We sell pool equipment to owners of private pools, and they keep asking for a machine with no floating cable.
We want a cordless tracked pool cleaner under our own label.

1. Volume: 20,000 a year. Factory cost at most 190 euros with battery, without charger.
2. It cleans the floor and walls of pools up to 120 m² and 3 m deep. It runs 2 hours on a charge, sweeps the whole floor at least twice in that time, and recharges within 4 hours.
3. It passes 11 m³/h of water through a clean filter, keeps back grains of 0.2 mm and holds at least 2.5 litres of dirt.
4. It fits a poolside locker 500 mm wide, 420 mm deep and 300 mm high, and weighs at most 9 kg dry.
5. One person lifts it out by one hand. It comes up part full, so the lifting point must take 160 N. Water has to run out by itself and the dirt has to stay in.
6. The owner empties it at the poolside without tools, and renews the worn sweeping surface at home.
7. People may be in the water: supply below 30 V. A 12 mm test finger must not reach the moving parts of the pump, with the machine shut or open for emptying.
8. It lives in chlorinated water up to 35 °C and in full sun. Whatever must stay dry is sealed to IP68 at 3 m.
9. Wet hands can switch it off or choose between two programmes on the machine. Further settings come from a phone.
10. We are a plastics moulder with an assembly line. Our largest press closes with 400 tonnes. Assembly is by hand with electric screwdrivers, so keep screw sizes few. Motors, cells and electronic parts are bought.

---

**Heavy on the deck, nearly weightless in the pool**

Item 4 settles the layout. A closed hull of 340 x 320 x 180 mm displaces 19.6 litres, so at 9 kg it would float with over 10 kg of lift. The body therefore floods, and only one box with battery, board and motors stays dry. I reach 8.1 kg and estimate 7.9 litres of displacement, which leaves 1 to 2 N of weight in water. Two stainless plates of about 220 g lie under the box and two foam blocks of about 0.15 litre sit above it. Weight low and lift high keep the machine upright.

Two hours fix the power. Twelve 18650 cells of 3 Ah, six in series, give 22.2 V x 6 Ah = 133 Wh. An aged pack keeps about 80% of that, 107 Wh, so the mean draw may be 50 W. Fully charged they stand at 25.2 V; eight in series would reach 33.6 V and break the limit.

**Two drive motors, four jobs**

The brush could have its own motor. That means a third gear motor, shaft seal and driver, and the 190 euros speak against it. Instead each front wheel carries a 65-tooth internal ring gear of module 2. A 13-tooth pinion drives it at 52 mm centres, and a second, identical pinion in the same ring turns that side's brush half. The wheel turns at 24 rpm and the brush at 120. The price is that the brush can't run alone, and that its halves turn against each other when the machine spins.

The track moves 46 teeth x 10.76 mm x 24 rpm = 11.9 m/min. With 0.297 m of brush that sweeps 3.5 m²/min, or 120 m² in 34 minutes without overlap.

Each gear motor is rated 0.9 N m. At 80% efficiency the wheel gets 0.9 x 5 x 0.8 = 3.6 N m, against an estimated 1 to 2 N m in use. The pinion's teeth carry 0.9 / 0.013 / cos 20° = 74 N. Their overhang beyond the 6802 ball bearing raises that to about 113 N at the plain bush, or 113 / (16 x 12) = 0.6 MPa, which is light for a wet plastic bush.

Wheel stubs, pinion bush and brush bearing sit in one side frame per side, so one moulding holds the gear centres. Moulding the frames onto the chassis would save screws, but the brush halves slide in from the sides. A tray 418 x 330 mm across the stubs would also need about 0.138 m² x 30 MPa = 4.1 MN, more than the press gives. The chassis alone needs about 3.3 MN.

The tracks are EPDM, 45 mm wide. The wheels stretch them by 1.5%, about 12 N a run, so there is no tensioner. The brush's combed fins reach 2.3 mm into the floor and bend there. Its rubber is a split mat with ten studs that button into the tube, so the owner can renew it in place.

**Water in below, out on top**

A centrifugal pump makes head that a flooded filter doesn't need. A propeller suits high flow at low head. Blowing out sideways would waste the jet; blowing upward presses the tracks against floor or wall. The 70 mm propeller has 34 mm of pitch. At 2,600 rpm it would move 1.47 m/s x 3,695 mm² = 19.6 m³/h without slip, and I estimate 12 in fact. Propeller and seals need about 0.11 N m and the motor is rated 0.12, a thin margin. At 1.6 A it draws 36 W of my 50.

Dirt enters through a slot 155 mm wide behind the brush, lifts a silicone flap and stays in a basket with 180 micron mesh. A drawer underneath would make the owner turn over a wet 8 kg machine, so the basket lifts out under a rear lid. Inside it measures about 276 x 87 x 134 mm at mid-height, 3.2 litres, less 0.2 for throat and finger wells.

No opening in the outlet grille passes more than about 11 mm. Below the propeller, 24 fins leave slots of about 9 mm towards the basket.

**Three metres on the box**

At 0.3 bar the cover carries 250 x 109 mm x 0.03 MPa = 820 N, which presses it onto its seat. A 3 mm silicone cord in a groove 2.3 mm deep is squeezed by 23%. The rear wall is 3 mm thick with ribs every 43 mm: 0.03 x 43² / 12 = 4.6 N mm per mm, or 3 MPa between ribs. Each rib carries 0.03 x 43 x 107² / 8 = 1,850 N mm over the wall's height. PC-ABS moulds flat, but stress and creep in ribs and cover have to be worked out before release. A lip seal guards each drive shaft, and two with grease between them guard the faster pump shaft. A relief valve vents gas from the pack and serves as the port for the leak test.

**Lifting it out**

The handle stands 72 mm ahead of the middle, so the machine hangs tail down, towards two drain flaps in the rear floor. The inlet flap falls shut on the dirt. Each 4.2 mm handle screw takes 80 N over about 13.6 mm of thread: 80 / (π x 4.2 x 13.6) = 0.45 MPa. The hood's two front 3.5 mm screws take nearly as much: 80 / (π x 3.5 x 10.6) = 0.69 MPa, where ASA yields at about 40. Water in the hood pushes the lid up with 2.9 N m, or 24 N at the catch. The catch hooks under a strike on the pump duct, because the top panel would bend too much under the handle. Barbs on both keep the nose from slipping off.

**Materials and leads**

At 20,000 a year nearly everything is injection moulded, with walls around 2.4 mm and draft for the pull. ASA stands the sun outside, acetal and HDPE run wet without grease, and metal in the water is mostly 316 stainless. The brush tube is a pipe with ten stud holes, so it is sawn from extrusion and drilled, and needs no mould. One pinion mould serves four places. Three sizes of tapping screw hold the plastic.

Knob switch and charging socket are potted, and the wall sensor is bought sealed. Their leads end in M8 plugs with three, four and five pins on the box cover, so the hood comes off with the box still shut. A diode keeps the charging pins dead in the water. The board is to carry a Bluetooth processor and a gyroscope.

**Putting it together**

The dry box is built and leak-tested first, then gets propeller, duct and floats. It goes onto the chassis with its foot screws loose. The hood follows, then beam, brush halves and side frames. A spigot on each frame enters the box's seal housing and centres the box; now the foot screws are tightened. Bushes, wheels, tracks and covers come next, basket and lid last.

**Against the brief**

- Cost: not costed; quotes and moulding times must be added up against the 190 euros before release. Shared drive motors, the common pinion, the sawn tube and the missing tensioner serve it.
- Floor twice in 2 hours: not shown. Two passes take 68 of the 120 minutes without overlap or turns; the steering pattern must show what these add.
- Walls: to be tested, and the weakest point. Jet and suction press with an estimated 7 N. Weight of 1.5 N and drag of about 2.3 N ask for a friction of 3.8 / 7 = 0.54, which slippery walls may not give. At half speed the water's drag falls to a quarter, so the processor halves the tracks' speed there: (1.5 + 0.6) / 7 = 0.3, or 0.37 at 2 N of weight. But walls take twice as long, about 80 minutes for the 138 m² of a pool 15 x 8 m and 3 m deep, so it runs both floor passes first, and an aged pack leaves some wall for the next charge. Low weight and high lift also swing the tail off the wall: 7 N hold it with about 0.7 N m, too little once the two centres lie over 9 mm apart. That distance is still to be calculated, with the flow left after gasketing, and floats or ballast moved to suit.
- Running time: 133 / 50 = 2.7 hours with a new pack, and 2.1 hours at 80% of its charge; to be tested. The dearer 3 Ah cells buy that reserve: cells of 2.3 Ah, 102 Wh, would run 2.04 hours when new and 1.6 when aged.
- Charging: with the 3 Ah cells 6 Ah / 2 A = 3 hours plus the tail; to be tested.
- Flow: missed. Of the 12 m³/h, about 10 cross the mesh by estimate; the rest leaks in at the hood's ungasketed seams. These need soft gaskets that stop nearly all the leak, since the mesh then resists more and the 12 will fall. Their run along the curved seams and their push against the lid's catch have to be worked out, and the flow through the mesh and the pump motor's load measured.
- Grain size: missed in part. The mesh stops 0.18 mm, but the fins on the lid's catch leave the basket 0.3 mm of play. Its polypropylene floats, so when empty it can rise off its seat, and grains of 0.2 mm get by under it. The basket's throat needs a soft lip that touches the inlet's collar all round. Two 4 mm holes in the basket's cover let the air out as the machine sinks, and left open they would also let some grains by. So each has a patch of equally fine but water-repellent mesh, 12 mm square, which is to let air through when the rest is wet; to be tried by sinking a wet machine.
- Dirt: met, 3.0 litres.
- Size: met, 445 x 365 x 262 mm over covers, brush, fitted tracks and knob.
- Mass: met, 8.1 kg.
- Lifting: screws are ample; the panel's stiffness under 160 N, the draining and the inlet flap's hold on fine dirt are to be tested.
- Emptying: met, by finger catch and lift-out basket.
- Brush renewal: the mat unbuttons without tools, but the gear motors' drag makes the brush stiff to turn by hand; to be tested with owners.
- Voltage: met, 25.2 V. Test finger: met by the openings.
- Chlorine and sun: materials chosen for both, except the latch and catch springs: 301 and 304 pit sooner than 316, so they must change to 316 spring steel. Ageing to be tested.
- Water at 35 °C: not shown; needs a heat sum for cells, motors and board in the closed box.
- IP68 at 3 m: to be tested on every box.
- Controls: met on the machine by a three-position knob; the phone's Bluetooth link, which works only out of the water, is to be tested.
- Press and screws: met, about 340 tonnes, and three tapping sizes plus M3 and M4.

The model that follows doesn't have the hood's gaskets, the throat's lip or the 316 springs yet, and I won't release it without them.

design.py (build123d, millimetres) builds the pieces and their assembly, and ends with product, the parts list, where each made piece names the folder of its shop programs. Its other words: bodies: what moves as one, the first standing still; joins: how the copies of a body hold; joints: a tree, each at 0 in the pose drawn; after: joints that move first; holds_by: the pair that keeps a setting, or hand, or load; stops: copies that meet at the end of a range; couples: gears, screws, belts and cables; springs: their two ends; cables: drawn only; order: each copy with the way it comes from, and how far; show: about six seconds of the product at work; comes_out: pulls right out; bends: pressed aside as the other moves; limbs: a latch, tab or flap that bends as part of its piece; carries: the load of its use; yearly: how many are made in a year; spec: the ratings, loads, sizes and flows of such a product; drives: what moves each axis. Part 1 of 4:

FILE: design.py
"""Cordless tracked pool cleaner. X runs along the axles, the nose points to -Y, the floor is Z = 0.

Chassis, hood, motor box and basket have their origin on the floor under the robot's middle.
Pieces of the running gear have theirs on their own axis, with Z pointing outward.
"""

import functools
import math

from build123d import *


# ---- Mouldings and screws
WALL = 2.4
RIB = 1.6
DRAFT = 1
FINE_DRAFT = 0.6
SEAM_GAP = 0.3
LEAD_IN = 0.7
PILOT_DEPTH = 11.5
SCREW = dict(d=3.5, length=13, head=6.6, pilot=2.75, clear=3.9, boss=7.5)
SMALL_SCREW = dict(d=2.9, length=9.5, head=5.5, pilot=2.3, clear=3.2, boss=6.4)
LARGE_SCREW = dict(d=4.2, length=16, head=8, pilot=3.3, clear=4.6, boss=8.8)

# ---- Axles and tracks
HALF_WIDTH = 222.5
AXLE_Y = 97
AXLE_Z = 83
TRACK_X, TRACK_WIDTH = 173, 45
BAND_IN, BAND_OUT = 75.5, 79
# The track is drawn at its free length. The wheels stretch it by 13.4 round the lap (1.5%, 12 N a run; moulding and play take 0.7% at most),
# so that fitted it stands 1.5 further out and has the wheels' pitch of 10.76.
TRACK_HALF, PULLEY_R = AXLE_Y - 1, BAND_IN + 1.5
TREADS, TREAD_BASE, TREAD_TIP = 60, 5, 3.6
WHEEL_TEETH, TRACK_TEETH = 46, 82
COG_X, COG_WIDTH, COG_HEIGHT, COG_BASE, COG_TIP = 177, 28, 5, 6.6, 4.6  # teeth inside the track

# ---- Ring gear and pinions
MODULE, SHIFT, BACKLASH = 2, 0.3, 0.3
RING_TEETH, PINION_TEETH = 65, 13
GEAR_RATIO = RING_TEETH / PINION_TEETH
GEAR_CENTRES = MODULE * (RING_TEETH - PINION_TEETH) / 2
MOTOR_ANGLE, BRUSH_ANGLE = 15, 225  # round the front axle, from the rear upward
MOTOR_Y, MOTOR_Z = -AXLE_Y + GEAR_CENTRES * math.cos(math.radians(MOTOR_ANGLE)), AXLE_Z + GEAR_CENTRES * math.sin(math.radians(MOTOR_ANGLE))
BRUSH_Y, BRUSH_Z = -AXLE_Y + GEAR_CENTRES * math.cos(math.radians(BRUSH_ANGLE)), AXLE_Z + GEAR_CENTRES * math.sin(math.radians(BRUSH_ANGLE))
HEXAGON, HEXAGON_SOCKET, HEXAGON_END = 8, 8.15, 7
SHAFT_END_X = 160
PINION_X, PINION_HUB, PINION_WEB, PINION_POCKET, PINION_CORE = 149.7, 15.6, 3, 9, 16
GEAR_X, GEAR_WIDTH = 176.3, 19
BUSH_BORE, BUSH_OD, BUSH_LENGTH, BUSH_FLANGE, BUSH_SEAT_X = 16, 18, 12, 24, 174  # 1.3 of end float to the drive pinion
SPIGOT_D, SPIGOT_X, SPIGOT_HOLE = 26.3, 150, 27.2  # the side frame reaches through the chassis into the seal housing, which puts the bush in line with the shaft

# ---- Wheels
WHEEL_X, WEB_X, WEB = 171.5, 205.5, 3
WHEEL_FACE_X = WEB_X + WEB
HUB_BORE, HUB_OD, STUB_OD = 32, 38, 26
STUB_END_X = WHEEL_FACE_X + 0.5
WINDOW_D, WINDOW_AT, WINDOW_RIM = 54, 56, 59  # four windows between the spokes
SPOKES, SPOKE_RIB = 4, 6
CAP_D, CAP_SEAT_X = 43, 200
COVER_R, COVER_FLAT_R, COVER_RISE, COVER_WALL = 74.5, 62, 5, 2.2
CLIP_WIDTH, CLIP_THICK, CLIP_BITE, CLIP_RAMP = 12, 2, 0.6, 0.7

# ---- Side frames and side panels
FRAME_X, FRAME_THICK, FRAME_R = 165.5, 3, 66
FRAME_FACE_X = FRAME_X + FRAME_THICK
CHEEK_X, CHEEK_R, CHEEK_TOP, LOBE_AT, LOBE_R = 157.5, 73, 102, (-144, 52), 36
FRAME_SCREWS = [(-104, 122), (-58, 52), (72, 48), (124, 116)]
FRAME_SEAT_X = 176
BEARING_SCREW_R, BEARING_SCREW_ANGLE, BEARING_SCREW_SPREAD = 33, 184, 13
PEDESTAL = (28, 78)  # carries the side panel
PEDESTAL_Z, PEDESTAL_X, PANEL_CLIP_SPAN = 101, 203, 52
SIDE_PANEL_X, SIDE_PANEL_DEPTH, SIDE_PANEL_GAP, SIDE_PANEL_TIP = 217.5, 8, 2, 69
FLUTE_PITCH, FLUTE_WIDTH, FLUTE_DEPTH, FLUTE_FOOT, FLUTE_TOPS = 12, 7, 2, 14, (56, 54, 43, 28)

# ---- Brush
BRUSH_IN_X, BRUSH_OUT_X, BRUSH_R, FIN_R = 2.5, 156, 50, 45  # on fitted tracks the long fins sweep 2.3 into the floor, and bend at about 1 N
TUBE_OD, TUBE_WALL, SLEEVE_WALL = 63, 3, 3
SLEEVE_SEAM, STUDS, STUD_PITCH, STUD_ANGLE, STUD_D, STUD_HEAD = 1.5, 5, 24, 8, 5, 6.2  # the sleeve is a mat that buttons round the tube, so that its owner can renew it
FINS, FIN_ROOT, FIN_TIP, FIN_SLIT, FIN_SEGMENTS = 14, 2.4, 1.4, 1.5, 5
COMB_ROOT, COMB_TIP, COMB_SEGMENTS = 1.4, 0.9, 20
DISC_R, DISC_THICK, DISC_RIBS, DISC_NOTCH, DISH_DEPTH, SPIGOT_LENGTH = 37, 2.5, 6, 2, 9.3, 18
FLOOD_AT, FLOOD_D = 20, 9  # holes that let the tubes fill and drain
JOURNAL_D, JOURNAL_X, JOURNAL_LENGTH, BRUSH_SEAT = 6, 0.5, 9, 20
AXLE_CLIP, AXLE_CLIP_X, AXLE_GROOVE = (7, 14, 0.9), 10.8, 0.95  # DIN 6799 7; behind the inner disc it keeps axle and pinion from drifting outward
SUPPORT_THICK, SUPPORT_TOP, SUPPORT_SCREWS = 3.4, 101, (-109, -97)

# ---- Chassis, mostly
TUB_X, TUB_REAR, TUB_CORNER, TUB_WALL = 165, 164, 26, 2.8
FLOOR_Z, FLOOR_REAR, DECK_Z, DECK_THICK, DECK_REAR = 16, 134, 163, 3, 166.5
BAY_R, BAY_TOP_Y, TUB_FRONT = 51, -118.5, -121
HOOD_FRONT_SCREW, HOOD_REAR_SCREW = (153, -77), (156, 48)  # driven from below and from under the lid
TOWER_Z, TOWER_BORE, DECK_GAP = 190, 7.6, 0.4
WELL, WELL_Y, WELL_Z = 28, -140, 153.5  # closes the deck under the sensor
HINGE_X, HINGE_Y, HINGE_Z, HINGE_R, HINGE_PIN, HINGE_EAR, HINGE_LUG, LID_SWING = 90, 172.5, 149, 4.5, 4, 4, 3.4, 100
HINGE_HEEL, HINGE_RIB = 19, [(166, 180), (155.8, 184.5), (160.6, 177), (164, 171), (167.7, 163)]  # each ear runs up the lid as a rib
HINGE_PIN_LENGTH, EARS, LUG_GUSSET = 35, 4, 26
HINGE_PITCH = HINGE_EAR + HINGE_LUG + 0.6  # each hinge has four ears between five lugs
HINGE_HALF, HINGE_EARS = (EARS * HINGE_PITCH + HINGE_LUG) / 2, [side * HINGE_X + (k - (EARS - 1) / 2) * HINGE_PITCH for side in (1, -1) for k in range(EARS)]
INLET_Y, INLET, INLET_TOP = 95, (155, 38), 44
DRAIN_X, DRAIN, DRAIN_FLAP, FLAP_THICK, FLAP_HINGE = 122, (34, 32), (42, 54), 1, 5
PLATE_SCREWS = [(91, 70), (91, 120), (151, INLET_Y)]
PLATE, PLATE_Z = (314, 68), 12.8
FLOOR_RIBS, FLOOR_RIB_PITCH, FLOOR_RIB_LENGTH, FOOT_D, FOOT_POCKET = 5, 40, 110, 15, 9.6
FOOT_HOLE = 5.4  # the motor box floats 0.6 each way until the side frames have centred it
GUIDE_YS, GUIDE_TOP = (73, 125), 46
BALLAST, BALLAST_THICK, BALLAST_X, BALLAST_HOLE = (120, 116), 2, 70, 9  # trims it to about 1 N in water

# ---- Hood: rows of y and z on the centre line, bow across, and width and depth of the shoulder
HOOD_HUB = (10, 70)
HOOD_ROWS = [(-161, 85, 7, 50, 38), (-160, 118, 7, 50, 38), (-157, 150, 7, 50, 38), (-144, 173, 7, 50, 36), (-122, 195, 6, 44, 30), (-93, 215, 3, 32, 24),
             (-58, 229, 1, 22, 21), (-22, 236, 0, 19, 19), (14, 239, 0, 19, 19), (50, 238, 0, 19, 19), (85, 232, 0, 19, 19), (118, 220, 2, 22, 21),
             (145, 200, 3, 28, 24), (163, 177, 3, 32, 28), (173, 150, 3, 32, 28), (175, 120, 3, 32, 28)]
FLANK_X, FLANK_Z, FLANK_RISE, FLANK_LEAN, FLANK_CURVE = 172, 158, 80, 11, 5
SILL = [(-185, 149), (-156, 151), (-138, 156), (-115, 160), (-60, 161), (40, 160), (120, 161), (150, 158), (172, 155), (195, 154)]
NOSE_Y = -155.6
SEAM_Y, SEAM_Z, SEAM_LEAN = 40, 160, 7
# right halves of plan outlines
PANEL_EDGE = [(0, -133), (42, -132), (79, -129), (107, -123), (126, -112), (138, -96), (144, -74), (147, -42), (148, 0), (148, 40), (147, 78), (143, 110), (133, 134), (112, 148), (80, 153), (42, 155), (0, 156)]
STEP_EDGE = [(0, -113), (38, -112), (68, -107), (89, -97), (105, -80), (118, -55), (128, -22), (133, 12), (134, 45), (131, 80), (120, 110), (96, 128), (52, 135), (0, 137)]
INSERT_EDGE = [(0, -104), (40, -102), (64, -94), (72, -78), (75, -62), (86, -47), (101, -32), (112, -13), (117, 8), (113, 26), (96, 39), (62, 48), (30, 51), (0, 52)]
LEDGE, SINK, STEP_HEIGHT, STEP_WIDTH, INSERT_THICK, PANEL_EDGE_Z = 9, 2, 0.9, 4.5, 2.2, 210  # the grey panels lie SINK under the blue rim
PANEL_SCREWS = [(138, 12), (130, -85), (55, -121)]
LID_SCREWS = [(137, 78), (75, 143)]
INSERT_SCREWS = [(101, -2), (46, 36)]
BOSS_DROP = 16
POCKET_X, POCKET_FRONT, POCKET_REAR, POCKET_Z, RAMP_TOP, RAMP_ANGLE, LINING_FRONT = 67, -103, -38, 195, (-14, 236), 36, -53
RAIL_FRONT, RAIL_HEIGHT, CREST_HEIGHT = -84, 6, 4.5
HANDLE_X, HANDLE_FRONT, HANDLE_REAR, HANDLE_Z, HANDLE_TOP, HANDLE_SLOPE, HANDLE_WALL = 65, -87, -58, 204, 238, 14, 3
GRIP_X, GRIP_Z, HANDLE_SCREW = 44, 228, (54, -72)
PORT_AT, PORT, PORT_Z = (-118, -52), (32, 27), 218
THUMB_NOTCH, THUMB_NOTCH_Y = (16, 14), -38  # lets a fingertip under the cap's rear edge
SOCKET_FLANGE, SOCKET_COLLAR, SOCKET_GROOVE = (20, 1.5), (14, 6), (12.6, 3.5)  # diameter and top of each
TETHER_X, TETHER_D, TETHER_BARB, TETHER_HOLE, TETHER_LENGTH = 12.6, 2.6, 4.8, 3.6, 26  # its hole also drains the well
KNOB_AT, KNOB_D, KNOB_PAD_Z, KNOB_TOP, KNOB_TURN = (70, 17), 33, 239.5, 260, 60
SENSOR_Y, SENSOR_Z, SENSOR_D, SENSOR_THREAD, SENSOR_LENGTH = -141, 166.5, 20, 12, 13  # it looks level out of the sloping nose
# The lid's catch is a finger cup that slides rearward; its nose hooks under a strike on the pump duct and bears the flooded hood's 2.9 N m with 24 N
SCOOP_Y, SCOOP, SCOOP_Z, CUP_Y, CUP, CUP_Z = 103, (64, 28), 208, 100, (58, 18), 192
CATCH_TRAVEL, CATCH_SCREW, CATCH_SPRING_Y, TONGUE_Y, TONGUE_LEAN, TONGUE_WIDTH, NOSE_TIP, NOSE_GAP = 8, (42, 74), 65, 57, 2, 20, 46, 0.6
STRIKE_Y, STRIKE_WIDTH, STRIKE_RIB_SPAN, STRIKE_RAMP, BARB = 53, 24, 12, 35, 1.5  # the barbs of nose and strike interlock when water lifts the lid
CATCH_SPRING_D, CATCH_SPRING_WIRE, CATCH_SPRING_COILS, CATCH_SPRING_FREE = 7, 0.6, 8, 28  # 3.5 N shut, 8 N drawn back
LATCH_THICK, LATCH_WIDTH, LATCH_BEND, LATCH_HEEL, LATCH_Y, LATCH_RISE, LATCH_NOSE, KEEPER_Y = 0.5, 10, 2, 43, 55, 21, 5.5, 58

# ---- Front beam
BEAM_FACE = [(-167, 98), (-166, 122), (-156, 137), (-112, 150)]
BEAM_X, BEAM_Z, BEAM_REAR, BEAM_INSET, BEAM_BAND = 169, 104, -124, 0.8, 6
BEAM_SCREW, BEAM_SEAT_Y = (155, 113), -164

# ---- Motor box
BOX_X, BOX_FRONT, BOX_REAR, BOX_CORNER, BOX_WALL = 125, -76, 33, 10, 3  # inside, at the rim
BOX_Z, BOX_TOP, FLANGE_WIDTH, SCREW_LINE = 28, 138, 15, 11
BOX_FLOOR, LID_TOP = BOX_Z + BOX_WALL, BOX_TOP + BOX_WALL
CORD, GROOVE_WIDTH, GROOVE_DEPTH = 3, 3.9, 2.3
BOX_FEET = [(110, -46), (110, 9)]
BOX_PITCH, BOX_RIBS, BOX_RIB_DEPTH = 43, 5, 8  # of screws and ribs; the ribs bear 3 m of water
END_SCREW_Y, END_RIBS, END_RIB_DEPTH = -2, (-17, 12), 12
RAISED_SCREW, RAISED_TOP = (BOX_X + SCREW_LINE, -41), BOX_TOP + 8.5  # over each motor the boss stands up into a cup of the cover, clear of the seal housing
MOTOR_X, PAD_X, MOTOR_SEAT, MOTOR_PCD, MOTOR_PILOT = 124, 128, 37, 28, 22
HOUSING_X, HOUSING_SEAT, HOUSING_SCREW_R, O_RING = 135, 46, 27.5, (39, 1.5)
BEARING, BEARING_SEAT, BEARING_X = (15, 24, 5), 23.93, 135.5  # 6802
DRIVE_SEAL, SEAL_X, PUMP_SEAL, PUMP_SEALS, SEAL_OVERSIZE = (15, 26, 7), 142, (8, 16, 5), 2, 0.2  # DIN 3760: seats at the nominal size, rubber cases oversize
HOUSING_END_X = 155
OUTPUT_X, OUTPUT_BORE, OUTPUT_BORE_DEPTH, SET_SCREW_X, HEX_X = 127, 8, 17, 132, 149.5  # the bore's floor seats on the gear motor's shaft
TAP_D, TAP_CLEAR, TAP_DRILL, TAP_DEPTH, TAP_DRILL_DEPTH = 4, 4.3, 3.3, 8.2, 9.5
BATTERY, BATTERY_Y, BATTERY_Z = (200, 38, 38), BOX_FEET[1][1], BOX_FLOOR + BOX_RIB_DEPTH
BATTERY_PAD, BATTERY_PAD_X, PAD_THICK, PAD_SQUEEZED = (30, 28), 78, 4, 2.6
CLAMP_Z, CLAMP_WIDTH, CLAMP_HEIGHT, CLAMP_BOSS = BATTERY_Z + BATTERY[2] + PAD_SQUEEZED, 51, 9.5, 11.5
BOARD, BOARD_THICK, BOARD_X, BOARD_Y, BOARD_Z, BOARD_HOLES = (180, 52), 1.6, -14, 4, CLAMP_Z + CLAMP_BOSS, (170, 42)
PLUGS = {"J1": (-8, -18), "J2": (62, -18), "J3": (-62, -18), "J4": (34, -18), "J5": (66, 19), "J6": (-66, 19), "J7": (-36, -18)}  # on the board
BOARD_PROPS = (-22, 10)
CONNECTORS, CONNECTOR_THREAD = [(104, 8), (-66, -22), (-104, 8)], 10
VALVE_AT, VALVE_THREAD = (66, -22), 12  # relieves gas from the pack, and is the port for the leak test
PORT_RING, SQUEEZED = (13, 1), 0.77  # seals each socket and the valve to the cover; an O-ring's groove is that share of its cord deep
FLOAT, FLOAT_AT, FLOAT_Z, FLOAT_POSTS = (96, 48, 32), (66, -82), 149, [(47, -68), (85, -68)]

# ---- Pump
PUMP_Y, PUMP_D, PUMP_LENGTH, PUMP_Z, PUMP_PCD, PUMP_PILOT, PUMP_SHAFT = 5, 48, 52, 162, 34, 12, 31
PROPELLER_D, PROPELLER_Z, PROPELLER_PITCH, BLADES, BLADE_SPAN, BLADE_THICK, BLADE_Z = 70, 179, 34, 3, 60, 3, 8.5  # 0.09 N m and 12 m3/h at 2600 rpm
DUCT_Z, DUCT_TOP, DUCT_R, DUCT_TOP_R, DUCT_WALL, DUCT_SCREW_R, DUCT_ANGLES = 181, 218.5, 36, 36.4, 2.7, 47, (0, 180, 270)
GUARD_FINS, GUARD_R, GUARD_FIN = 24, 33, (13, 1.2)  # slots of 9 under the duct keep fingers from the propeller
GRILLE_D, GRILLE_Z, GRILLE_TOP, CELL_PITCH, CELL_BAR = 68, 232.4, 241, 16, 2
COLLAR_Z, COLLAR_TOP = 213, 239.8  # it reaches 5.5 into the duct
BLEED_AT, BLEED_D = (-83, 34), 4  # lets the air out as the robot sinks

# ---- Filter basket
BASKET_Z, BASKET_TOP, BASKET_WALL, BASKET_CORNER = 32, 168, 2, 12
BASKET_FOOT, BASKET_RIM = (138, 60, 141), (142, 56, 156)  # half width, front, rear: 3 litres
THROAT_TOP, HOOK_X, HOOK_Z, HOOK_BITE, HOOK_WIDTH, HOOK_THICK, HOOK_TAB = 52, 144, 157, 1.2, 20, 1.8, (153, 138)  # 8 N on a tab frees its hook
BASKET_GRIP_Y, HOLD_DOWN_X = 105, 25
SPINE_SPAN, SPINE_HEIGHT = 60, 13  # two ribs carry a full basket from the finger wells to the hooks
COVER_MESH, COVER_MESH_X, AIR_HOLE, AIR_HOLE_D, AIR_MESH = (90, 62), 88, (20, 67), 4, (12, 12)  # the air leaves through the cover as the robot sinks, by the two holes with water-repellent mesh even if the rest is wet
LONG_MESH, END_MESH, MESH_THICK, MESH_Z, END_MESH_Y, MESH_MARGIN = (238, 116), (54, 116), 0.5, 96, 100, 4
INLET_FLAP, FLAP_PEGS, PEG_D, RETAINER, RETAINER_THICK = (164, 45), (-60, 0, 60), 4, (156, 10), 1.5
LEAF_THICK, LEAF_LENGTH = 3, 30  # behind its thin hinge the flap is thick, and sags under 2 with the hull's water on it

UP = (Align.CENTER, Align.CENTER, Align.MIN)
DOWN = (Align.CENTER, Align.CENTER, Align.MAX)


# ======== Shapes that recur

def tan(degrees):
    return math.tan(math.radians(degrees))


def polar(radius, degrees, about=(0, 0)):
    return about[0] + radius * math.cos(math.radians(degrees)), about[1] + radius * math.sin(math.radians(degrees))


def both(points):
    """Each point and its mirror image across X = 0."""
    return [(side * p[0], *p[1:]) for p in points for side in (1, -1)]


def rod(at, z0, z1, d):
    """A cylinder or plain hole along Z."""
    with BuildPart() as feature:
        with Locations((*at, min(z0, z1))):
            Cylinder(d / 2, abs(z1 - z0), align=UP)
    return feature.solid()


def post(at, tip, root, d, draft=DRAFT):
    """A drafted boss or core pin along Z, d across at its tip."""
    wide = d + 2 * abs(tip - root) * tan(draft)
    low, high = (d, wide) if tip < root else (wide, d)
    with BuildPart() as feature:
        with Locations((*at, min(tip, root))):
            Cone(low / 2, high / 2, abs(tip - root), align=UP)
    return feature.solid()


def pilot(at, mouth, floor, screw):
    """The drafted hole that a screw for plastics cuts its thread in."""
    return post(at, floor, mouth, screw["pilot"] - 2 * abs(floor - mouth) * tan(FINE_DRAFT), FINE_DRAFT)


def rounded(size, corner):
    with BuildSketch() as sketch:
        RectangleRounded(*size, corner) if corner else Rectangle(*size)
    return sketch.face()


def drafted(face, at, tip, root, draft):
    """The face, laid at the height of root and drawn in toward tip."""
    face = Pos(*at, root) * face
    with BuildPart() as feature:
        extrude(face if (face.normal_at().Z > 0) == (tip > root) else -face, abs(tip - root), taper=draft)
    return feature.solid()


def pad(at, tip, root, size, corner=0, draft=DRAFT):
    """A drafted block, rib or core along Z, of that size at its tip."""
    grow = abs(tip - root) * tan(draft)
    return drafted(rounded([s + 2 * grow for s in size], corner and corner + grow), at, tip, root, draft)


def brick(x0, x1, y0, y1, z0, z1):
    """A box between those faces."""
    with BuildPart() as feature:
        with Locations((min(x0, x1), min(y0, y1), min(z0, z1))):
            Box(abs(x1 - x0), abs(y1 - y0), abs(z1 - z0), align=Align.MIN)
    return feature.solid()


def turned(profile):
    """A ring or disc about Z from its (radius, z) section."""
    with BuildPart() as feature:
        with BuildSketch(Plane.XZ):
            Polygon(*profile, align=None)
        revolve(axis=Axis.Z)
    return feature.solid()


def mouth(z, d, way, size=LEAD_IN):
    """What a lead-in takes from a bore of diameter d that opens at z, upward (1) or downward (-1)."""
    deep = z - way * (size + 0.2)
    return turned([(0, z), (d / 2 + size, z), (d / 2 - 0.2, deep), (0, deep)])


def shaft_end(z, d, way, size=LEAD_IN):
    """What a lead-in takes from a shaft of diameter d that ends at z, pointing up (1) or down (-1)."""
    return turned([(d / 2 - size, z), (d / 2 + 1, z), (d / 2 + 1, z - way * (size + 1))])


def across(points, x0, x1):
    """A prism along X from its (y, z) section."""
    with BuildPart() as feature:
        with BuildSketch(Plane.YZ.offset(x0)):
            Polygon(*points, align=None)
        extrude(amount=x1 - x0, dir=(1, 0, 0))
    return feature.solid()


def hexagon(tip, root, flats, draft=0.0):
    """A hexagon along Z, that wide across its flats at its tip."""
    with BuildSketch() as section:
        RegularPolygon(flats / 2 + abs(tip - root) * tan(draft), 6, major_radius=False, rotation=30)
    return drafted(section.face(), (0, 0), tip, root, draft)


def round_about(shape, count, start=0):
    """A polar pattern about Z."""
    return [shape.rotate(Axis.Z, start + 360 * k / count) for k in range(count)]


def sideways(side):
    """Turns Z outward along the axles: X then points to the rear, and Y up on the right and down on the left."""
    return Plane((0, 0, 0), x_dir=(0, 1, 0), z_dir=(side, 0, 0)).location


def outboard(side, x, y, z, turn=0):
    """A place on the right (1) or left (-1), its Z pointing outward."""
    return Location((side * x, y, z)) * sideways(side) * Rot(0, 0, side * turn)


def gear_outline(teeth, root, tip, thicker, z):
    """Involute teeth at 20 degrees, the first on +X; thicker adds to each tooth on the pitch circle."""
    pitch, alpha = MODULE * teeth / 2, math.radians(20)
    base, involute = pitch * math.cos(alpha), lambda a: math.tan(a) - a
    half = (MODULE * (math.pi / 2 + 2 * SHIFT * math.tan(alpha)) + thicker) / (2 * pitch) + involute(alpha)
    flank = lambda r: math.degrees(half - involute(math.acos(min(base / r, 1))))
    start = max(root, base)
    radii, edges = [start + (tip - start) * f for f in (0, 0.15, 0.4, 0.7, 1)], []
    for k in range(teeth):
        point = lambda r, way, step=0: Vector(*polar(r, 360 * (k + step) / teeth + way * flank(r)), z)
        rising, falling = [point(r, -1) for r in radii], [point(r, 1) for r in radii[::-1]]
        edges += [Edge.make_spline(rising), Edge.make_line(rising[-1], falling[0]), Edge.make_spline(falling)]
        gap = [falling[-1], *([point(root, 1), point(root, -1, 1)] if root < base else []), point(start, -1, 1)]
        edges += [Edge.make_line(a, b) for a, b in zip(gap, gap[1:])]
    return Wire(edges)


def gear(teeth, root, tip, thicker, z_full, z_thin):
    """A toothed prism that thins by its draft from z_full to z_thin."""
    less = abs(z_full - z_thin) * tan(FINE_DRAFT)
    return Solid.make_loft([gear_outline(teeth, root, tip, thicker, z_full), gear_outline(teeth, root - less, tip - less, thicker - 2.6 * less, z_thin)], ruled=True)


# ======== Running gear

def along_track(share):
    """The place on the track's inner face after that share of a lap from the middle of a run, Y pointing outward. Shares are even along the band's middle."""
    middle = (BAND_IN + BAND_OUT) / 2
    half_lap = 2 * TRACK_HALF + math.pi * middle
    side, run = divmod(2 * share * half_lap + TRACK_HALF, half_lap)
    swing = -math.degrees(max(run - 2 * TRACK_HALF, 0) / middle)
    return Rot(0, 0, 180 * side) * Pos(min(run, 2 * TRACK_HALF) - TRACK_HALF, 0) * Rot(0, 0, swing) * Pos(0, BAND_IN)


@functools.cache
def make_track():
    band, high = BAND_OUT - BAND_IN, AXLE_Z - BAND_IN
    with BuildPart() as track:
        with BuildSketch():
            SlotCenterToCenter(2 * TRACK_HALF, 2 * BAND_OUT)
            SlotCenterToCenter(2 * TRACK_HALF, 2 * BAND_IN, mode=Mode.SUBTRACT)
            with Locations(*[along_track(k / TREADS) for k in range(TREADS)]):
                Polygon((-TREAD_BASE / 2, band - 0.5), (TREAD_BASE / 2, band - 0.5), (TREAD_TIP / 2, high - 0.7), (TREAD_TIP / 2 - 0.7, high), (0.7 - TREAD_TIP / 2, high), (-TREAD_TIP / 2, high - 0.7), align=None)
        extrude(amount=TRACK_WIDTH)
        with BuildSketch(Plane.XY.offset(COG_X - TRACK_X)):
            with Locations(*[along_track(k / TRACK_TEETH) for k in range(TRACK_TEETH)]):
                Polygon((-COG_TIP / 2, -COG_HEIGHT), (COG_TIP / 2, -COG_HEIGHT), (COG_BASE / 2, 0.5), (-COG_BASE / 2, 0.5), align=None)
        extrude(amount=COG_WIDTH)
    return track.part


def pulley(z_full, z_thin):
    """The rim's outside, with grooves for the teeth of the track."""
    def outline(z, less):
        tip, root, points = PULLEY_R - less, PULLEY_R - COG_HEIGHT - 1.3 - less, []
        for k in range(WHEEL_TEETH):
            groove = 360 * (k + 0.5) / WHEEL_TEETH
            top, floor = math.degrees((COG_BASE / 2 + 0.15 + 1.3 * less) / tip), math.degrees((COG_TIP / 2 + 0.8 + 1.2 * less) / root)
            points += [polar(tip, groove - top), polar(root, groove - floor), polar(root, groove + floor), polar(tip, groove + top)]
        return Wire.make_polygon([(*p, z) for p in points])
    return Solid.make_loft([outline(z_full, 0), outline(z_thin, abs(z_full - z_thin) * tan(FINE_DRAFT))], ruled=True)


def spoked_web(reach):
    """Web, hub and spoke ribs of both wheels, the ribs out to that radius; Z = 0 is the wheel's inner end."""
    web, face = WEB_X - WHEEL_X, WHEEL_FACE_X - WHEEL_X
    with BuildSketch() as windows:
        with PolarLocations(WINDOW_AT, SPOKES):
            Circle(WINDOW_D / 2)
        Rectangle(2 * WINDOW_RIM, 2 * WINDOW_RIM, mode=Mode.INTERSECT)
        Circle(WINDOW_RIM + 3, mode=Mode.INTERSECT)
    with BuildPart() as centre:
        with BuildSketch(Plane.XY.offset(web)):
            Circle(PULLEY_R - 8)
            add(windows.sketch, mode=Mode.SUBTRACT)
        extrude(amount=WEB)
        add(post((0, 0), 0, web, HUB_OD, FINE_DRAFT))
        with PolarLocations((reach + HUB_OD / 2 - 1) / 2, SPOKES, 180 / SPOKES):
            add(pad((0, 0), web - SPOKE_RIB, web, (reach - HUB_OD / 2 + 1, RIB)))
        add([post((0, 0), face, 0, HUB_BORE, FINE_DRAFT), mouth(0, HUB_BORE + 2 * face * tan(FINE_DRAFT), -1)], mode=Mode.SUBTRACT)
    return centre.part


@functools.cache
def make_drive_wheel():
    web, face, teeth = WEB_X - WHEEL_X, WHEEL_FACE_X - WHEEL_X, GEAR_X - WHEEL_X + 1
    pitch = MODULE * RING_TEETH / 2
    root, tip = pitch + MODULE * (1.2 + SHIFT), pitch - MODULE * (0.9 - SHIFT)
    with BuildPart() as wheel:
        add(pulley(web, 0))
        add(gear(RING_TEETH, tip, root, BACKLASH + 0.2, teeth, web), mode=Mode.SUBTRACT)
        add(turned([(0, 0), (root + 0.2, 0), (root + 0.1, teeth), (tip + 2, teeth), (tip - 0.5, teeth + 2), (0, teeth + 2)]), mode=Mode.SUBTRACT)  # leads the pinions in
        add(shaft_end(0, 2 * PULLEY_R, -1, 3), mode=Mode.SUBTRACT)  # and the track on
        add(turned([(PULLEY_R - 10, web), (PULLEY_R + 0.02, web), (PULLEY_R + 0.02, face), (PULLEY_R - 10, face)]))  # guides the track's outer side
        add(spoked_web(tip - 1.5))
    return wheel.part


@functools.cache
def make_idler_wheel():
    web, face, flange = WEB_X - WHEEL_X, WHEEL_FACE_X - WHEEL_X, COG_X - WHEEL_X - 0.5
    with BuildPart() as wheel:
        add(pulley(flange, face))
        add(rod((0, 0), flange - WEB, flange, 2 * PULLEY_R + 0.04))  # guides the track's inner side
        add([post((0, 0), face, 0, 2 * (PULLEY_R - 9.2), FINE_DRAFT), shaft_end(face, 2 * PULLEY_R, 1, 3)], mode=Mode.SUBTRACT)
        add(spoked_web(PULLEY_R - 8))
    return wheel.part


@functools.cache
def make_wheel_bush():
    length, flange = STUB_END_X - FRAME_FACE_X - 0.2, WHEEL_X - FRAME_FACE_X - 0.3
    with BuildPart() as bush:
        Cylinder(HUB_OD / 2 + 1, flange, align=UP)
        add(post((0, 0), length, flange, HUB_BORE - 0.3, FINE_DRAFT))
        add(post((0, 0), length, 0, STUB_OD + 0.25, FINE_DRAFT), mode=Mode.SUBTRACT)
        add([mouth(0, STUB_OD + 0.25 + 2 * length * tan(FINE_DRAFT), -1), shaft_end(length, HUB_BORE - 0.3, 1)], mode=Mode.SUBTRACT)
    return bush.part


@functools.cache
def make_wheel_cap():
    seat, spigot = CAP_SEAT_X - STUB_END_X, STUB_OD / 2 - 3.2
    with BuildPart() as cap:
        add(turned([(0, seat), (spigot - 0.6, seat), (spigot - 0.2, seat + 0.6), (spigot, 0), (CAP_D / 2, 0), (CAP_D / 2, WALL - 0.6), (CAP_D / 2 - 0.6, WALL), (0, WALL)]))
        add(post((0, 0), seat + 3, WALL, 2 * (spigot - 2.6), 2), mode=Mode.SUBTRACT)
        Hole(LARGE_SCREW["clear"] / 2)
    return cap.part


def clip(at, root, face, thick, bite=CLIP_BITE, ramp=CLIP_RAMP):
    """A clip arm that hangs from root; its notch takes the edge of a wall, thick deep behind face, at X = at. Without a ramp it is a square hook."""
    back, end, crest = face - thick - 0.1, face - thick - 3, at + bite
    section = [(crest - CLIP_THICK - 0.9, root), (crest - CLIP_THICK - 0.6, end), (at - 0.6, end), (crest, back - ramp - 0.5), (crest, back - ramp), (at - 0.1, back), (at - 0.1, face), (crest, face), (crest + 0.25, root)]
    return across(section, -CLIP_WIDTH / 2, CLIP_WIDTH / 2).rotate(Axis.Z, -90)


@functools.cache
def make_wheel_cover():
    top = HALF_WIDTH - WHEEL_FACE_X
    rim, lean = top - COVER_RISE, 0.2
    with BuildPart() as cover:
        with BuildSketch(Plane.XZ) as section:
            Polygon((0, top), (0, top - COVER_WALL), (COVER_FLAT_R - 0.4, top - COVER_WALL), (COVER_R - COVER_WALL - lean, rim - 1.5), (COVER_R - COVER_WALL, 0), (COVER_R, 0), (COVER_R - lean, rim), (COVER_FLAT_R, top), align=None)
            fillet(section.vertices().filter_by(lambda v: v.X > 1 and v.Y > 1), 1.5)
        revolve(axis=Axis.Z)
        # one hook, and three ramped clips that hold about 20 N each and let it be prised off
        add([clip(WINDOW_RIM, top - 1, 0, WEB, ramp=CLIP_RAMP if k else 0).rotate(Axis.Z, 360 * k / SPOKES) for k in range(SPOKES)])
    return cover.part


@functools.cache
def make_pinion():
    socket, teeth, end = SHAFT_END_X - PINION_X, GEAR_X - PINION_X, GEAR_X + GEAR_WIDTH - PINION_X
    pitch, nose = MODULE * PINION_TEETH / 2, PINION_HUB / 2 - teeth * tan(FINE_DRAFT)
    with BuildPart() as pinion:
        add(turned([(0, 0), (nose - 0.5, 0), (nose, 0.5), (PINION_HUB / 2, teeth), (0, teeth)]))
        add(gear(PINION_TEETH, pitch - MODULE * (1.25 - SHIFT), pitch + MODULE * (1 + SHIFT), -0.1, teeth, end))
        add([hexagon(socket, 0, HEXAGON_SOCKET, FINE_DRAFT), mouth(0, HEXAGON_SOCKET, -1, 1), shaft_end(end, 2 * (pitch + MODULE * (1 + SHIFT)), 1, 2)], mode=Mode.SUBTRACT)
        Hole(TAP_CLEAR / 2)
        add([post((0, 0), socket + PINION_WEB, end, PINION_POCKET), post((0, 0), teeth + PINION_WEB, end, PINION_CORE)], mode=Mode.SUBTRACT)
    return pinion.part


PINION_SEATS = [((MOTOR_Y, MOTOR_Z), BUSH_OD - 0.1), ((BRUSH_Y, BRUSH_Z), BRUSH_SEAT)]


def bearing_screws():
    return [polar(BEARING_SCREW_R, BEARING_SCREW_ANGLE + way * BEARING_SCREW_SPREAD, (BRUSH_Y, BRUSH_Z)) for way in (1, -1)]


def frame_outline(inset=0):
    """The side frame's plate: X is the robot's Y, Y its Z."""
    with BuildSketch() as outline:
        with Locations((-AXLE_Y, AXLE_Z)):
            Circle(CHEEK_R - inset)
        with Locations((-AXLE_Y, 0)):
            Rectangle(2 * AXLE_Y, CHEEK_TOP - inset, align=(Align.MAX, Align.MIN), mode=Mode.INTERSECT)
        with Locations((-AXLE_Y, AXLE_Z - FRAME_R + inset)):
            Rectangle(2 * AXLE_Y, AXLE_Z, align=(Align.MAX, Align.MIN), mode=Mode.INTERSECT)
        with Locations((0, AXLE_Z)):
            SlotCenterToCenter(2 * AXLE_Y, 2 * (FRAME_R - inset))
        with Locations(LOBE_AT):
            Circle(LOBE_R - inset)
    return outline.sketch


def cheek_rim():
    """The cheek's front edge, turned in toward the brush; it thins by its draft."""
    deep = CHEEK_X - FRAME_X
    outer = [post((-AXLE_Y, AXLE_Z), deep, 0, 2 * CHEEK_R - 0.4), post(LOBE_AT, deep, 0, 2 * LOBE_R - 0.4)]
    inner = [post((-AXLE_Y, AXLE_Z), 0, deep, 2 * (CHEEK_R - 2.6)), post(LOBE_AT, 0, deep, 2 * (LOBE_R - 2.6))]
    ends = pad((LOBE_AT[0] - 30, CHEEK_TOP / 2 - 0.2), deep, 0, (60, CHEEK_TOP))
    return outer[0].fuse(outer[1]).cut(*inner) & ends


@functools.cache
def make_right_side_frame():
    face, stub, seat, top = FRAME_THICK, STUB_END_X - FRAME_X, FRAME_SEAT_X - FRAME_X, PEDESTAL_X - FRAME_X
    axles, spigot = [(-AXLE_Y, AXLE_Z), (AXLE_Y, AXLE_Z)], SPIGOT_X - FRAME_X
    cap, lug, lug_at = CAP_SEAT_X - FRAME_X, BEAM_SCREW[0] - FRAME_X, (BEAM_SEAT_Y + WALL + 7, BEAM_SCREW[1])
    with BuildPart() as frame:
        extrude(frame_outline(), face)
        add(cheek_rim())
        with Locations(*axles):  # hollow stub axles, each round its screw boss
            add(post((0, 0), stub, face, STUB_OD, FINE_DRAFT))
            add(post((0, 0), face, stub, STUB_OD - 5.8 - 2 * (stub - face) * tan(FINE_DRAFT), FINE_DRAFT), mode=Mode.SUBTRACT)
            add(post((0, 0), cap, face, LARGE_SCREW["boss"], FINE_DRAFT))
            add([pilot((0, 0), cap, cap - 15, LARGE_SCREW), post((0, 0), cap - 17, 0, 4), shaft_end(stub, STUB_OD, 1)], mode=Mode.SUBTRACT)
        with Locations((MOTOR_Y, MOTOR_Z)):  # spigot that centres the seal housing, and shields its seal from grit
            add(post((0, 0), spigot, 0, SPIGOT_D, FINE_DRAFT))
            add([post((0, 0), 0, spigot, SPIGOT_D - 2 * WALL - 0.3, FINE_DRAFT), shaft_end(spigot, SPIGOT_D, -1, 1)], mode=Mode.SUBTRACT)
        for at, bore in PINION_SEATS:  # seats of the two pinions' bearings, with a lead-in
            with Locations(at):
                add(post((0, 0), BUSH_SEAT_X - FRAME_X, face, bore + 5))
                Hole(bore / 2)
                add([mouth(0, bore, -1, 0.5), mouth(BUSH_SEAT_X - FRAME_X, bore, 1, 0.4)], mode=Mode.SUBTRACT)
        with Locations(*FRAME_SCREWS):  # cups that take the chassis' bosses
            add(post((0, 0), seat + WALL, face, SCREW["boss"] + 0.3 + 2 * WALL))
            add(post((0, 0), seat, 0, SCREW["boss"] + 0.3), mode=Mode.SUBTRACT)
            Hole(SCREW["clear"] / 2)
        with Locations(*[(*at, face) for at in bearing_screws()]):
            Hole(SMALL_SCREW["clear"] / 2, face)
        # pedestal with the slots for the side panel's clips
        add(pad((0, PEDESTAL_Z), top, face, PEDESTAL, 6, 1.5))
        add(pad((0, PEDESTAL_Z), top - WALL, 0, [s - 2 * WALL for s in PEDESTAL], 3.6, 1.5), mode=Mode.SUBTRACT)
        with BuildSketch(Plane.XY.offset(top)):
            with Locations(*[(0, PEDESTAL_Z + way * (PANEL_CLIP_SPAN / 2 - 2)) for way in (1, -1)]):
                Rectangle(CLIP_WIDTH + 0.4, 4)
        extrude(amount=-WALL, mode=Mode.SUBTRACT)
        # cored lug for the front beam's screw
        add(pad(lug_at, lug - 4, face, (13.9, 7.4), 0, FINE_DRAFT))
        add(pad(lug_at, lug + 3.6, face + 1, (9.4, 3.2), 0), mode=Mode.SUBTRACT)
        add(Plane((lug_at[0] - 7.5, lug_at[1], lug), z_dir=(1, 0, 0)).location * pilot((0, 0), 0, 12.5, SCREW), mode=Mode.SUBTRACT)
    return frame.part


@functools.cache
def make_left_side_frame():
    with BuildPart() as frame:
        add(make_right_side_frame())
        mirror(about=Plane.XZ, mode=Mode.REPLACE)
    return frame.part


def side_panel_body(inset):
    """The waisted plate between the wheel covers; Z = 0 is its outer face."""
    size = (2 * (SIDE_PANEL_TIP - inset), 2 * (COVER_R - inset))
    plate = pad((0, 0), -inset, -SIDE_PANEL_DEPTH - inset, size)
    return plate.cut(*(post((way * AXLE_Y, 0), -SIDE_PANEL_DEPTH - 3, 1, 2 * (COVER_R + SIDE_PANEL_GAP + inset) - 0.4) for way in (1, -1)))


def flutes(grow):
    """The seven grooves at the panel's foot; grow gives their backs."""
    wide, rows = FLUTE_WIDTH - 1.4 + 2 * grow, [(k * FLUTE_PITCH, FLUTE_TOPS[abs(k)]) for k in range(-3, 4)]
    return [pad((x, (FLUTE_FOOT + top) / 2 - AXLE_Z), -FLUTE_DEPTH - grow, 0, (wide, top - FLUTE_FOOT - 1.4 + 2 * grow), wide / 2 - 0.3, 20) for x, top in rows]


@functools.cache
def make_side_panel():
    middle, seat = PEDESTAL_Z - AXLE_Z, PEDESTAL_X - SIDE_PANEL_X
    with BuildPart() as panel:
        add(side_panel_body(0))
        add(side_panel_body(COVER_WALL).cut(*flutes(RIB)), mode=Mode.SUBTRACT)
        add(flutes(0), mode=Mode.SUBTRACT)
        add([Pos(0, middle) * Rot(0, 0, turn) * clip(PANEL_CLIP_SPAN / 2, -1, seat, WALL, ramp=ramp) for turn, ramp in ((90, 0), (270, CLIP_RAMP))])  # hooked above, prised off below
        add([pad((way * 9, middle), seat, -1, (RIB, 36)) for way in (1, -1)])  # stand on the pedestal
    return panel.part


# ======== Brush

SLEEVE_LENGTH = BRUSH_OUT_X - BRUSH_IN_X - 2 * DISC_THICK
AXLE_LENGTH = SHAFT_END_X - JOURNAL_X
SEAM_ANGLE = 180 / FINS  # between two fins


def stud_places():
    """On the tube's outside, along both edges of the sleeve's seam; Z points outward."""
    rows = [SEAM_ANGLE + way * STUD_ANGLE for way in (1, -1)]
    return [Plane((*polar(TUBE_OD / 2, a), SLEEVE_LENGTH / 2 + STUD_PITCH * (k - STUDS // 2)), z_dir=(*polar(1, a), 0)).location for a in rows for k in range(STUDS)]


@functools.cache
def make_brush_sleeve():
    root, neck = TUBE_OD / 2 + SLEEVE_WALL, -TUBE_WALL - 0.2
    def fin(segments, tip, thick, thin):
        with BuildPart() as blade:
            with BuildSketch():
                Polygon((root - 1, -thick / 2), (tip, -thin / 2), (tip, thin / 2), (root - 1, thick / 2), align=None)
            extrude(amount=SLEEVE_LENGTH)
            with Locations(*[(BRUSH_R, 0, SLEEVE_LENGTH * k / segments) for k in range(1, segments)]):
                Box(2 * (BRUSH_R - root - 2), 2 * thick, FIN_SLIT, mode=Mode.SUBTRACT)
        return blade.part
    with BuildPart() as sleeve:
        Cylinder(root, SLEEVE_LENGTH, align=UP)
        Hole(TUBE_OD / 2)
        add(brick(0, root + 1, -SLEEVE_SEAM / 2, SLEEVE_SEAM / 2, 0, SLEEVE_LENGTH).rotate(Axis.Z, SEAM_ANGLE), mode=Mode.SUBTRACT)
        with PolarLocations(0, FINS // 2):
            add(fin(FIN_SEGMENTS, FIN_R, FIN_ROOT, FIN_TIP))
        with PolarLocations(0, FINS // 2, 360 / FINS):
            add(fin(COMB_SEGMENTS, BRUSH_R, COMB_ROOT, COMB_TIP))
        with Locations(*stud_places()):
            add(turned([(0, 1), (STUD_D / 2, 1), (STUD_D / 2, neck), (STUD_HEAD / 2, neck), (STUD_HEAD / 2, neck - 0.6), (STUD_D / 2 - 0.8, neck - 2.5), (0, neck - 2.5)]))
    return sleeve.part


@functools.cache
def make_brush_tube():
    with BuildPart() as tube:
        with BuildSketch():
            Circle(TUBE_OD / 2)
            Circle(TUBE_OD / 2 - TUBE_WALL, mode=Mode.SUBTRACT)
        extrude(amount=SLEEVE_LENGTH)
        with Locations(*stud_places()):
            Hole(STUD_D / 2, 2 * TUBE_WALL)
    return tube.part


@functools.cache
def make_brush_disc():
    """Closes each end of the tube; Z = 0 is its outer face."""
    spigot, end = TUBE_OD / 2 - TUBE_WALL - 0.05, DISC_THICK + SPIGOT_LENGTH
    with BuildPart() as disc:
        add(turned([(10.3, 0), (DISC_R, 0), (DISC_R, DISC_THICK), (spigot, DISC_THICK), (spigot - 0.2, end - 0.7), (spigot - 0.7, end), (spigot - 2.1, end), (spigot - 2.4, DISC_THICK),
                    (12.5, DISC_THICK), (12.2, DISH_DEPTH + WALL), (7.2, DISH_DEPTH + WALL), (7, end), (0, end), (0, DISH_DEPTH), (10, DISH_DEPTH)]))
        with PolarLocations(0, DISC_RIBS):
            add(pad((19.3, 0), DISH_DEPTH + 1.5, 1, (16, RIB)))
        add([hexagon(end, DISH_DEPTH, HEXAGON_SOCKET, FINE_DRAFT), mouth(DISH_DEPTH, HEXAGON_SOCKET, -1, 0.9), mouth(end, HEXAGON_SOCKET, 1, 0.9)], mode=Mode.SUBTRACT)
        with PolarLocations(DISC_R, FINS, 180 / FINS):  # the notched rim
            Box(2 * DISC_NOTCH, DISC_NOTCH, DISC_THICK, align=UP, mode=Mode.SUBTRACT)
        with PolarLocations(FLOOD_AT, DISC_RIBS, 180 / DISC_RIBS):
            Hole(FLOOD_D / 2)
    return disc.part


def tapped_end(end):
    """The M4 hole in the end of a shaft, with its drill point."""
    return turned([(0, end), (TAP_D / 2, end), (TAP_D / 2, end - TAP_DEPTH), (TAP_DRILL / 2, end - TAP_DEPTH), (TAP_DRILL / 2, end - TAP_DRILL_DEPTH), (0, end - TAP_DRILL_DEPTH - TAP_DRILL / 2 / tan(59))])


def hexagon_end(end):
    """The lead-in on the corners of a hexagon shaft."""
    return shaft_end(end, HEXAGON_END + 2.4, 1, 1.2)


@functools.cache
def make_brush_axle():
    with BuildPart() as axle:
        add(hexagon(JOURNAL_LENGTH, AXLE_LENGTH, HEXAGON))
        add(turned([(0, 0), (JOURNAL_D / 2 - 0.5, 0), (JOURNAL_D / 2, 0.5), (JOURNAL_D / 2, JOURNAL_LENGTH), (0, JOURNAL_LENGTH)]))
        add([tapped_end(AXLE_LENGTH), hexagon_end(AXLE_LENGTH), Pos(0, 0, AXLE_CLIP_X - JOURNAL_X) * ring(AXLE_CLIP[0], 2 * HEXAGON, AXLE_GROOVE)], mode=Mode.SUBTRACT)
    return axle.part


@functools.cache
def make_brush_bearing():
    """Plain bearing and thrust plate inside each cheek; Z = 0 lies on the side frame."""
    plate, end = BRUSH_OUT_X + 0.4 - FRAME_X, GEAR_X - 0.3 - FRAME_X
    screws = [polar(BEARING_SCREW_R, way * BEARING_SCREW_SPREAD) for way in (1, -1)]
    with BuildPart() as bearing:
        with BuildSketch(Plane.XY.offset(plate)):
            Polygon((0, -17), screws[1], screws[0], (0, 17), align=None)
            offset(amount=SMALL_SCREW["boss"] / 2 + 0.6)
            Circle(21.5)
            Circle(10, mode=Mode.SUBTRACT)
        extrude(amount=2)
        add(turned([(8.9, plate), (11.7, plate), (11.7, plate + 2), (11.4, 0), (BRUSH_SEAT / 2 - 0.15, 0), (BRUSH_SEAT / 2 - 0.27, end),
                    (PINION_HUB / 2 + 0.16, end), (PINION_HUB / 2 + 0.04, -1), (8.7, -1.7)]))
        with Locations(*screws):
            add(post((0, 0), 0, plate + 1, SMALL_SCREW["boss"]))
            add(pilot((0, 0), 0, plate + 1.5, SMALL_SCREW), mode=Mode.SUBTRACT)
    return bearing.part

@functools.cache
def make_centre_support():
    """Origin on the brush axis; X is the robot's Y, Y its Z."""
    top, screws = SUPPORT_TOP - BRUSH_Z, [y - BRUSH_Y for y in SUPPORT_SCREWS]
    hub = JOURNAL_X + JOURNAL_LENGTH - 0.4
    with BuildPart() as support:
        with BuildSketch():
            Circle(DISC_R)
            Polygon((screws[0] - 3, 0), (DISC_R - 1, 0), (screws[1] + 3, 12), (screws[1] + 3, top), (screws[0] - 3, top), align=None)
        extrude(amount=SUPPORT_THICK / 2, both=True)
        add([post((0, 0), way * hub, 0, JOURNAL_D + 6.5) for way in (1, -1)])
        add([post((0, 0), 0, way * hub, JOURNAL_D + 0.25, FINE_DRAFT) for way in (1, -1)], mode=Mode.SUBTRACT)
        for x in screws:
            with Locations(Plane((x, top, 0), z_dir=(0, 1, 0))):
                Cylinder(SCREW["boss"] / 2, 12.5, align=DOWN)
                add(pilot((0, 0), 0, -11, SCREW), mode=Mode.SUBTRACT)
    return support.part


# ======== Hood

def flank_x(z):
    rise = max(z - FLANK_Z, 0) / FLANK_RISE
    return FLANK_X - FLANK_LEAN * rise - FLANK_CURVE * rise**2


def hood_section(row, inset):
    """One smooth line from flank to flank, in a plane that fans out from the hood's hub."""
    y, z, bow, wide, deep = row
    reach = math.hypot(y - HOOD_HUB[0], z - HOOD_HUB[1])
    dy, dz = (y - HOOD_HUB[0]) / reach, (z - HOOD_HUB[1]) / reach
    flank = lambda r: (flank_x(HOOD_HUB[1] + r * dz), r)
    shoulder = flank(reach - bow)
    crown = lambda x: (x, reach - bow * (x / shoulder[0]) ** 2)
    half = [*(flank(40 + (shoulder[1] - deep - 40) * f) for f in (0, 0.3, 0.58, 0.82, 1)), shoulder, *(crown((shoulder[0] - wide) * f) for f in (1, 0.75, 0.4))]
    poles = [Vector(p) for p in [*half, crown(0), *((-x, r) for x, r in half[::-1])]]
    poles = [2 * poles[0] - poles[1], *poles, 2 * poles[-1] - poles[-2]]
    points = []
    for a, b, c in zip(poles, poles[1:], poles[2:]):
        way = (c - a).normalized()
        p = (a + 4 * b + c) / 6 + Vector(-way.Y, way.X) * inset
        points.append(Vector(p.X, HOOD_HUB[0] + p.Y * dy, HOOD_HUB[1] + p.Y * dz))
    return Wire([Edge.make_spline(points, parameters=list(range(len(points)))), Edge.make_line(points[-1], points[0])])


@functools.cache
def hood(inset=0):
    """The hood as one solid, its surface inset by that much."""
    return Solid.make_loft([hood_section(row, inset) for row in HOOD_ROWS])


def dome(inset=0):
    """The surface of the grey panels."""
    return hood(SINK + inset)


@functools.cache
def skin_at(at):
    """The point of the hood above that place, and its normal."""
    return max(hood().find_intersection_points(Axis((*at, 0), (0, 0, 1))), key=lambda hit: hit[0].Z)


def hood_z(at):
    point, normal = skin_at((abs(at[0]), at[1]))
    return round(point.Z - SINK / normal.Z)


def plan_outline(half, grow):
    ring = [Vector(p) for p in [*half, *((-x, y) for x, y in half[-2:0:-1])]]
    ways = [(ring[(k + 1) % len(ring)] - ring[k - 1]).normalized() for k in range(len(ring))]
    return Face(Wire([Edge.make_spline([p + Vector(way.Y, -way.X) * grow for p, way in zip(ring, ways)], periodic=True)]))


def upright(half, grow=0.0, low=140):
    """A prism through the hood from the right half of its plan outline."""
    return Solid.extrude(Pos(0, 0, low) * plan_outline(half, grow), (0, 0, 270 - low))


def panel_prism(way, grow, low):
    """The same for the grey panels' edge, drafted to open upward before (-1) or behind (1) the seam."""
    lean = Vector(tan(DRAFT), way * tan(DRAFT), 1)
    right = Solid.extrude(Pos(Vector(0, 0, PANEL_EDGE_Z) + lean * (low - PANEL_EDGE_Z)) * plan_outline(PANEL_EDGE, grow), lean * (270 - low)) & brick(0, 200, -200, 200, -1, 280)
    return right + right.mirror(Plane.YZ)


def under_sill(lift=0.0):
    line = [Vector(-250, y, z + lift) for y, z in SILL]
    corners = [line[-1], Vector(-250, 260, line[-1].Z), Vector(-250, 260, 0), Vector(-250, -260, 0), Vector(-250, -260, line[0].Z), line[0]]
    return Solid.extrude(Face(Wire([Edge.make_spline(line), *(Edge.make_line(a, b) for a, b in zip(corners, corners[1:]))])), (500, 0, 0))


def seam_y(z):
    return SEAM_Y - (z - SEAM_Z) * tan(SEAM_LEAN)


def beside_seam(way, shift):
    """All that lies behind (1) or before (-1) the seam between hood and lid."""
    return across([(seam_y(0) + shift, 0), (seam_y(300) + shift, 300), (way * 260, 300), (way * 260, 0)], -250, 250)


def cup_floor(at):
    return hood_z(at) - BOSS_DROP


def cup_pocket(at, grow=0.0):
    """The room in a cup that takes a boss from above."""
    return post(at, cup_floor(at) - grow, hood_z(at) + 9, SCREW["boss"] + 0.6 + 2 * grow)


def under_skin(shape, at, depth):
    """A boss or cup at that place, its top sloping with the hood at that depth."""
    point, normal = skin_at(at)
    return shape - Plane(point - normal * depth, z_dir=normal).location * brick(-60, 60, -60, 60, 0, 90)


def hanging_bosses(points, depth):
    return [under_skin(post(at, cup_floor(at), hood_z(at) + 9, SCREW["boss"]), at, depth) for at in points]


def gusset(side, y, inner_x):
    """Outline of a web that fills the shoulder at y, as a prism along Y."""
    edge = [(flank_x(z) - WALL / 2 - 0.2, z) for z in (DECK_Z, 180, 196, 210)]
    for x in (157, 153.5, 149.5, 148.6, inner_x - 1):
        point, normal = skin_at((x, y))
        if x >= inner_x - 1:
            edge.append((x, point.Z - (WALL / 2 if x > 149 else SINK + 1.6 * WALL) / normal.Z))
    return Solid.extrude(Face(Wire.make_polygon([(side * x, 0, z) for x, z in [*edge, (inner_x, DECK_Z)]])), (0, 100, 0))


def blue_shell(way, cups):
    """The skirt before (-1) or behind (1) the seam, with the sunk ledge and the screw cups that carry the grey panel."""
    with BuildPart() as shell:
        add(hood() & beside_seam(way, way * SEAM_GAP))
        add([under_sill(), upright(PANEL_EDGE, -LEDGE)], mode=Mode.SUBTRACT)
        add(panel_prism(way, 0, 165) - dome(WALL + SEAM_GAP), mode=Mode.SUBTRACT)
        add(dome(2 * WALL + 0.1), mode=Mode.SUBTRACT)
        add(hood(WALL) - panel_prism(way, 2, 0), mode=Mode.SUBTRACT)
        add([under_skin(cup_pocket(at, WALL), at, SINK + WALL + 1.6) for at in cups])
        add([*(cup_pocket(at) for at in cups), *(rod(at, cup_floor(at) - 5, cup_floor(at) + 1, SCREW["clear"]) for at in cups)], mode=Mode.SUBTRACT)
    return shell.part


def sensor_place():
    """On the sensor's seat, Z pointing level ahead and Y up."""
    return Plane((0, SENSOR_Y, SENSOR_Z), x_dir=(1, 0, 0), z_dir=(0, -1, 0)).location


def sensor_seat():
    """The cup behind the nose, its sides running up into the wall."""
    r = SENSOR_D / 2 + WALL
    with BuildPart() as seat:
        with BuildSketch(Plane.XY.offset(-WALL)):
            Circle(r)
            Polygon((-r, 0), (r, 0), (r + 0.3, r + 3), (-r - 0.3, r + 3), align=None)
        extrude(amount=20)
    return (sensor_place() * seat.part) & hood(WALL / 2)


@functools.cache
def make_front_shell():
    feet, tab_x, tab_top = both([HOOD_FRONT_SCREW]), HOOD_REAR_SCREW[0], DECK_Z + WALL
    web = across([(seam_y(z) - back, z) for z, back in ((DECK_Z, SEAM_GAP), (245, SEAM_GAP), (245, SEAM_GAP + WALL), (DECK_Z, SEAM_GAP + WALL))], -180, 180)
    with BuildPart() as shell:
        add(blue_shell(-1, both(PANEL_SCREWS)))
        add([*(under_skin(post(at, TOWER_Z, 230, SCREW["boss"]), at, WALL / 2) for at in feet), sensor_seat(), *(web & gusset(side, SEAM_Y - 9, tab_x - 7) for side in (1, -1))])
        # tabs that reach from the webs under the lid
        tabs = [brick(side * (tab_x - 7), side * (tab_x + 8), seam_y(DECK_Z) - 2, LATCH_Y + 1.5, DECK_Z, tab_top) for side in (1, -1)]
        add([*tabs, *(brick(side * tab_x + way * (LATCH_WIDTH / 2 + 0.2), side * tab_x + way * (LATCH_WIDTH / 2 + 1.7), LATCH_HEEL, LATCH_Y - 2, tab_top, tab_top + 1.5) for way in (1, -1) for side in (1, -1))])
        holes = [*(pilot(at, TOWER_Z, hood_z(at) - 2, SCREW) for at in feet), *(rod(at, DECK_Z - 1, tab_top + 1, SCREW["clear"]) for at in both([HOOD_REAR_SCREW]))]
        holes.append(brick(-100, 100, NOSE_Y - 5, NOSE_Y, 140, 160))  # breaks the nose's lower edge
        holes.append(brick(-11, 11, SENSOR_Y + WALL, SENSOR_Y + 14, SENSOR_Z, SENSOR_Z + 9.2))  # room for the sensor's nut under the ledge
        add([*holes, sensor_place() * rod((0, 0), -WALL, 0, SENSOR_THREAD + 0.3), sensor_place() * post((0, 0), 0, 20, SENSOR_D + 0.3)], mode=Mode.SUBTRACT)
    return shell.part


def keeper_window():
    """Bottom and top of the window that the latch spring's nose falls into."""
    bottom = DECK_Z + WALL + LATCH_RISE + KEEPER_Y - LATCH_Y - 0.2
    return bottom, bottom + 8


def hinge_ear():
    """The lid's ear; its back lies flat on the chassis' stop bar when the lid is open."""
    lean = LID_SWING - 90
    back = polar(HINGE_R, lean, (HINGE_Y, HINGE_Z))
    heel = polar(HINGE_HEEL, 90 + lean, back)
    with BuildPart() as ear:
        with BuildSketch(Plane.YZ):
            with Locations((HINGE_Y, HINGE_Z)):
                Circle(HINGE_R)
            Polygon(back, heel, *HINGE_RIB, (HINGE_Y - HINGE_R, HINGE_Z), align=None)
            with Locations((HINGE_Y, HINGE_Z)):
                Circle(HINGE_PIN / 2 - 0.04, mode=Mode.SUBTRACT)
        extrude(amount=HINGE_EAR / 2, both=True)
        with BuildSketch(Plane.XZ):  # drafted both ways from the sill
            with Locations((0, SILL[-2][1])):
                for turn in (0, 180):
                    Trapezoid(HINGE_EAR, 40, 90 - FINE_DRAFT, rotation=turn, align=(Align.CENTER, Align.MIN))
        extrude(amount=-2 * HINGE_Y, mode=Mode.INTERSECT)
    return ear.part
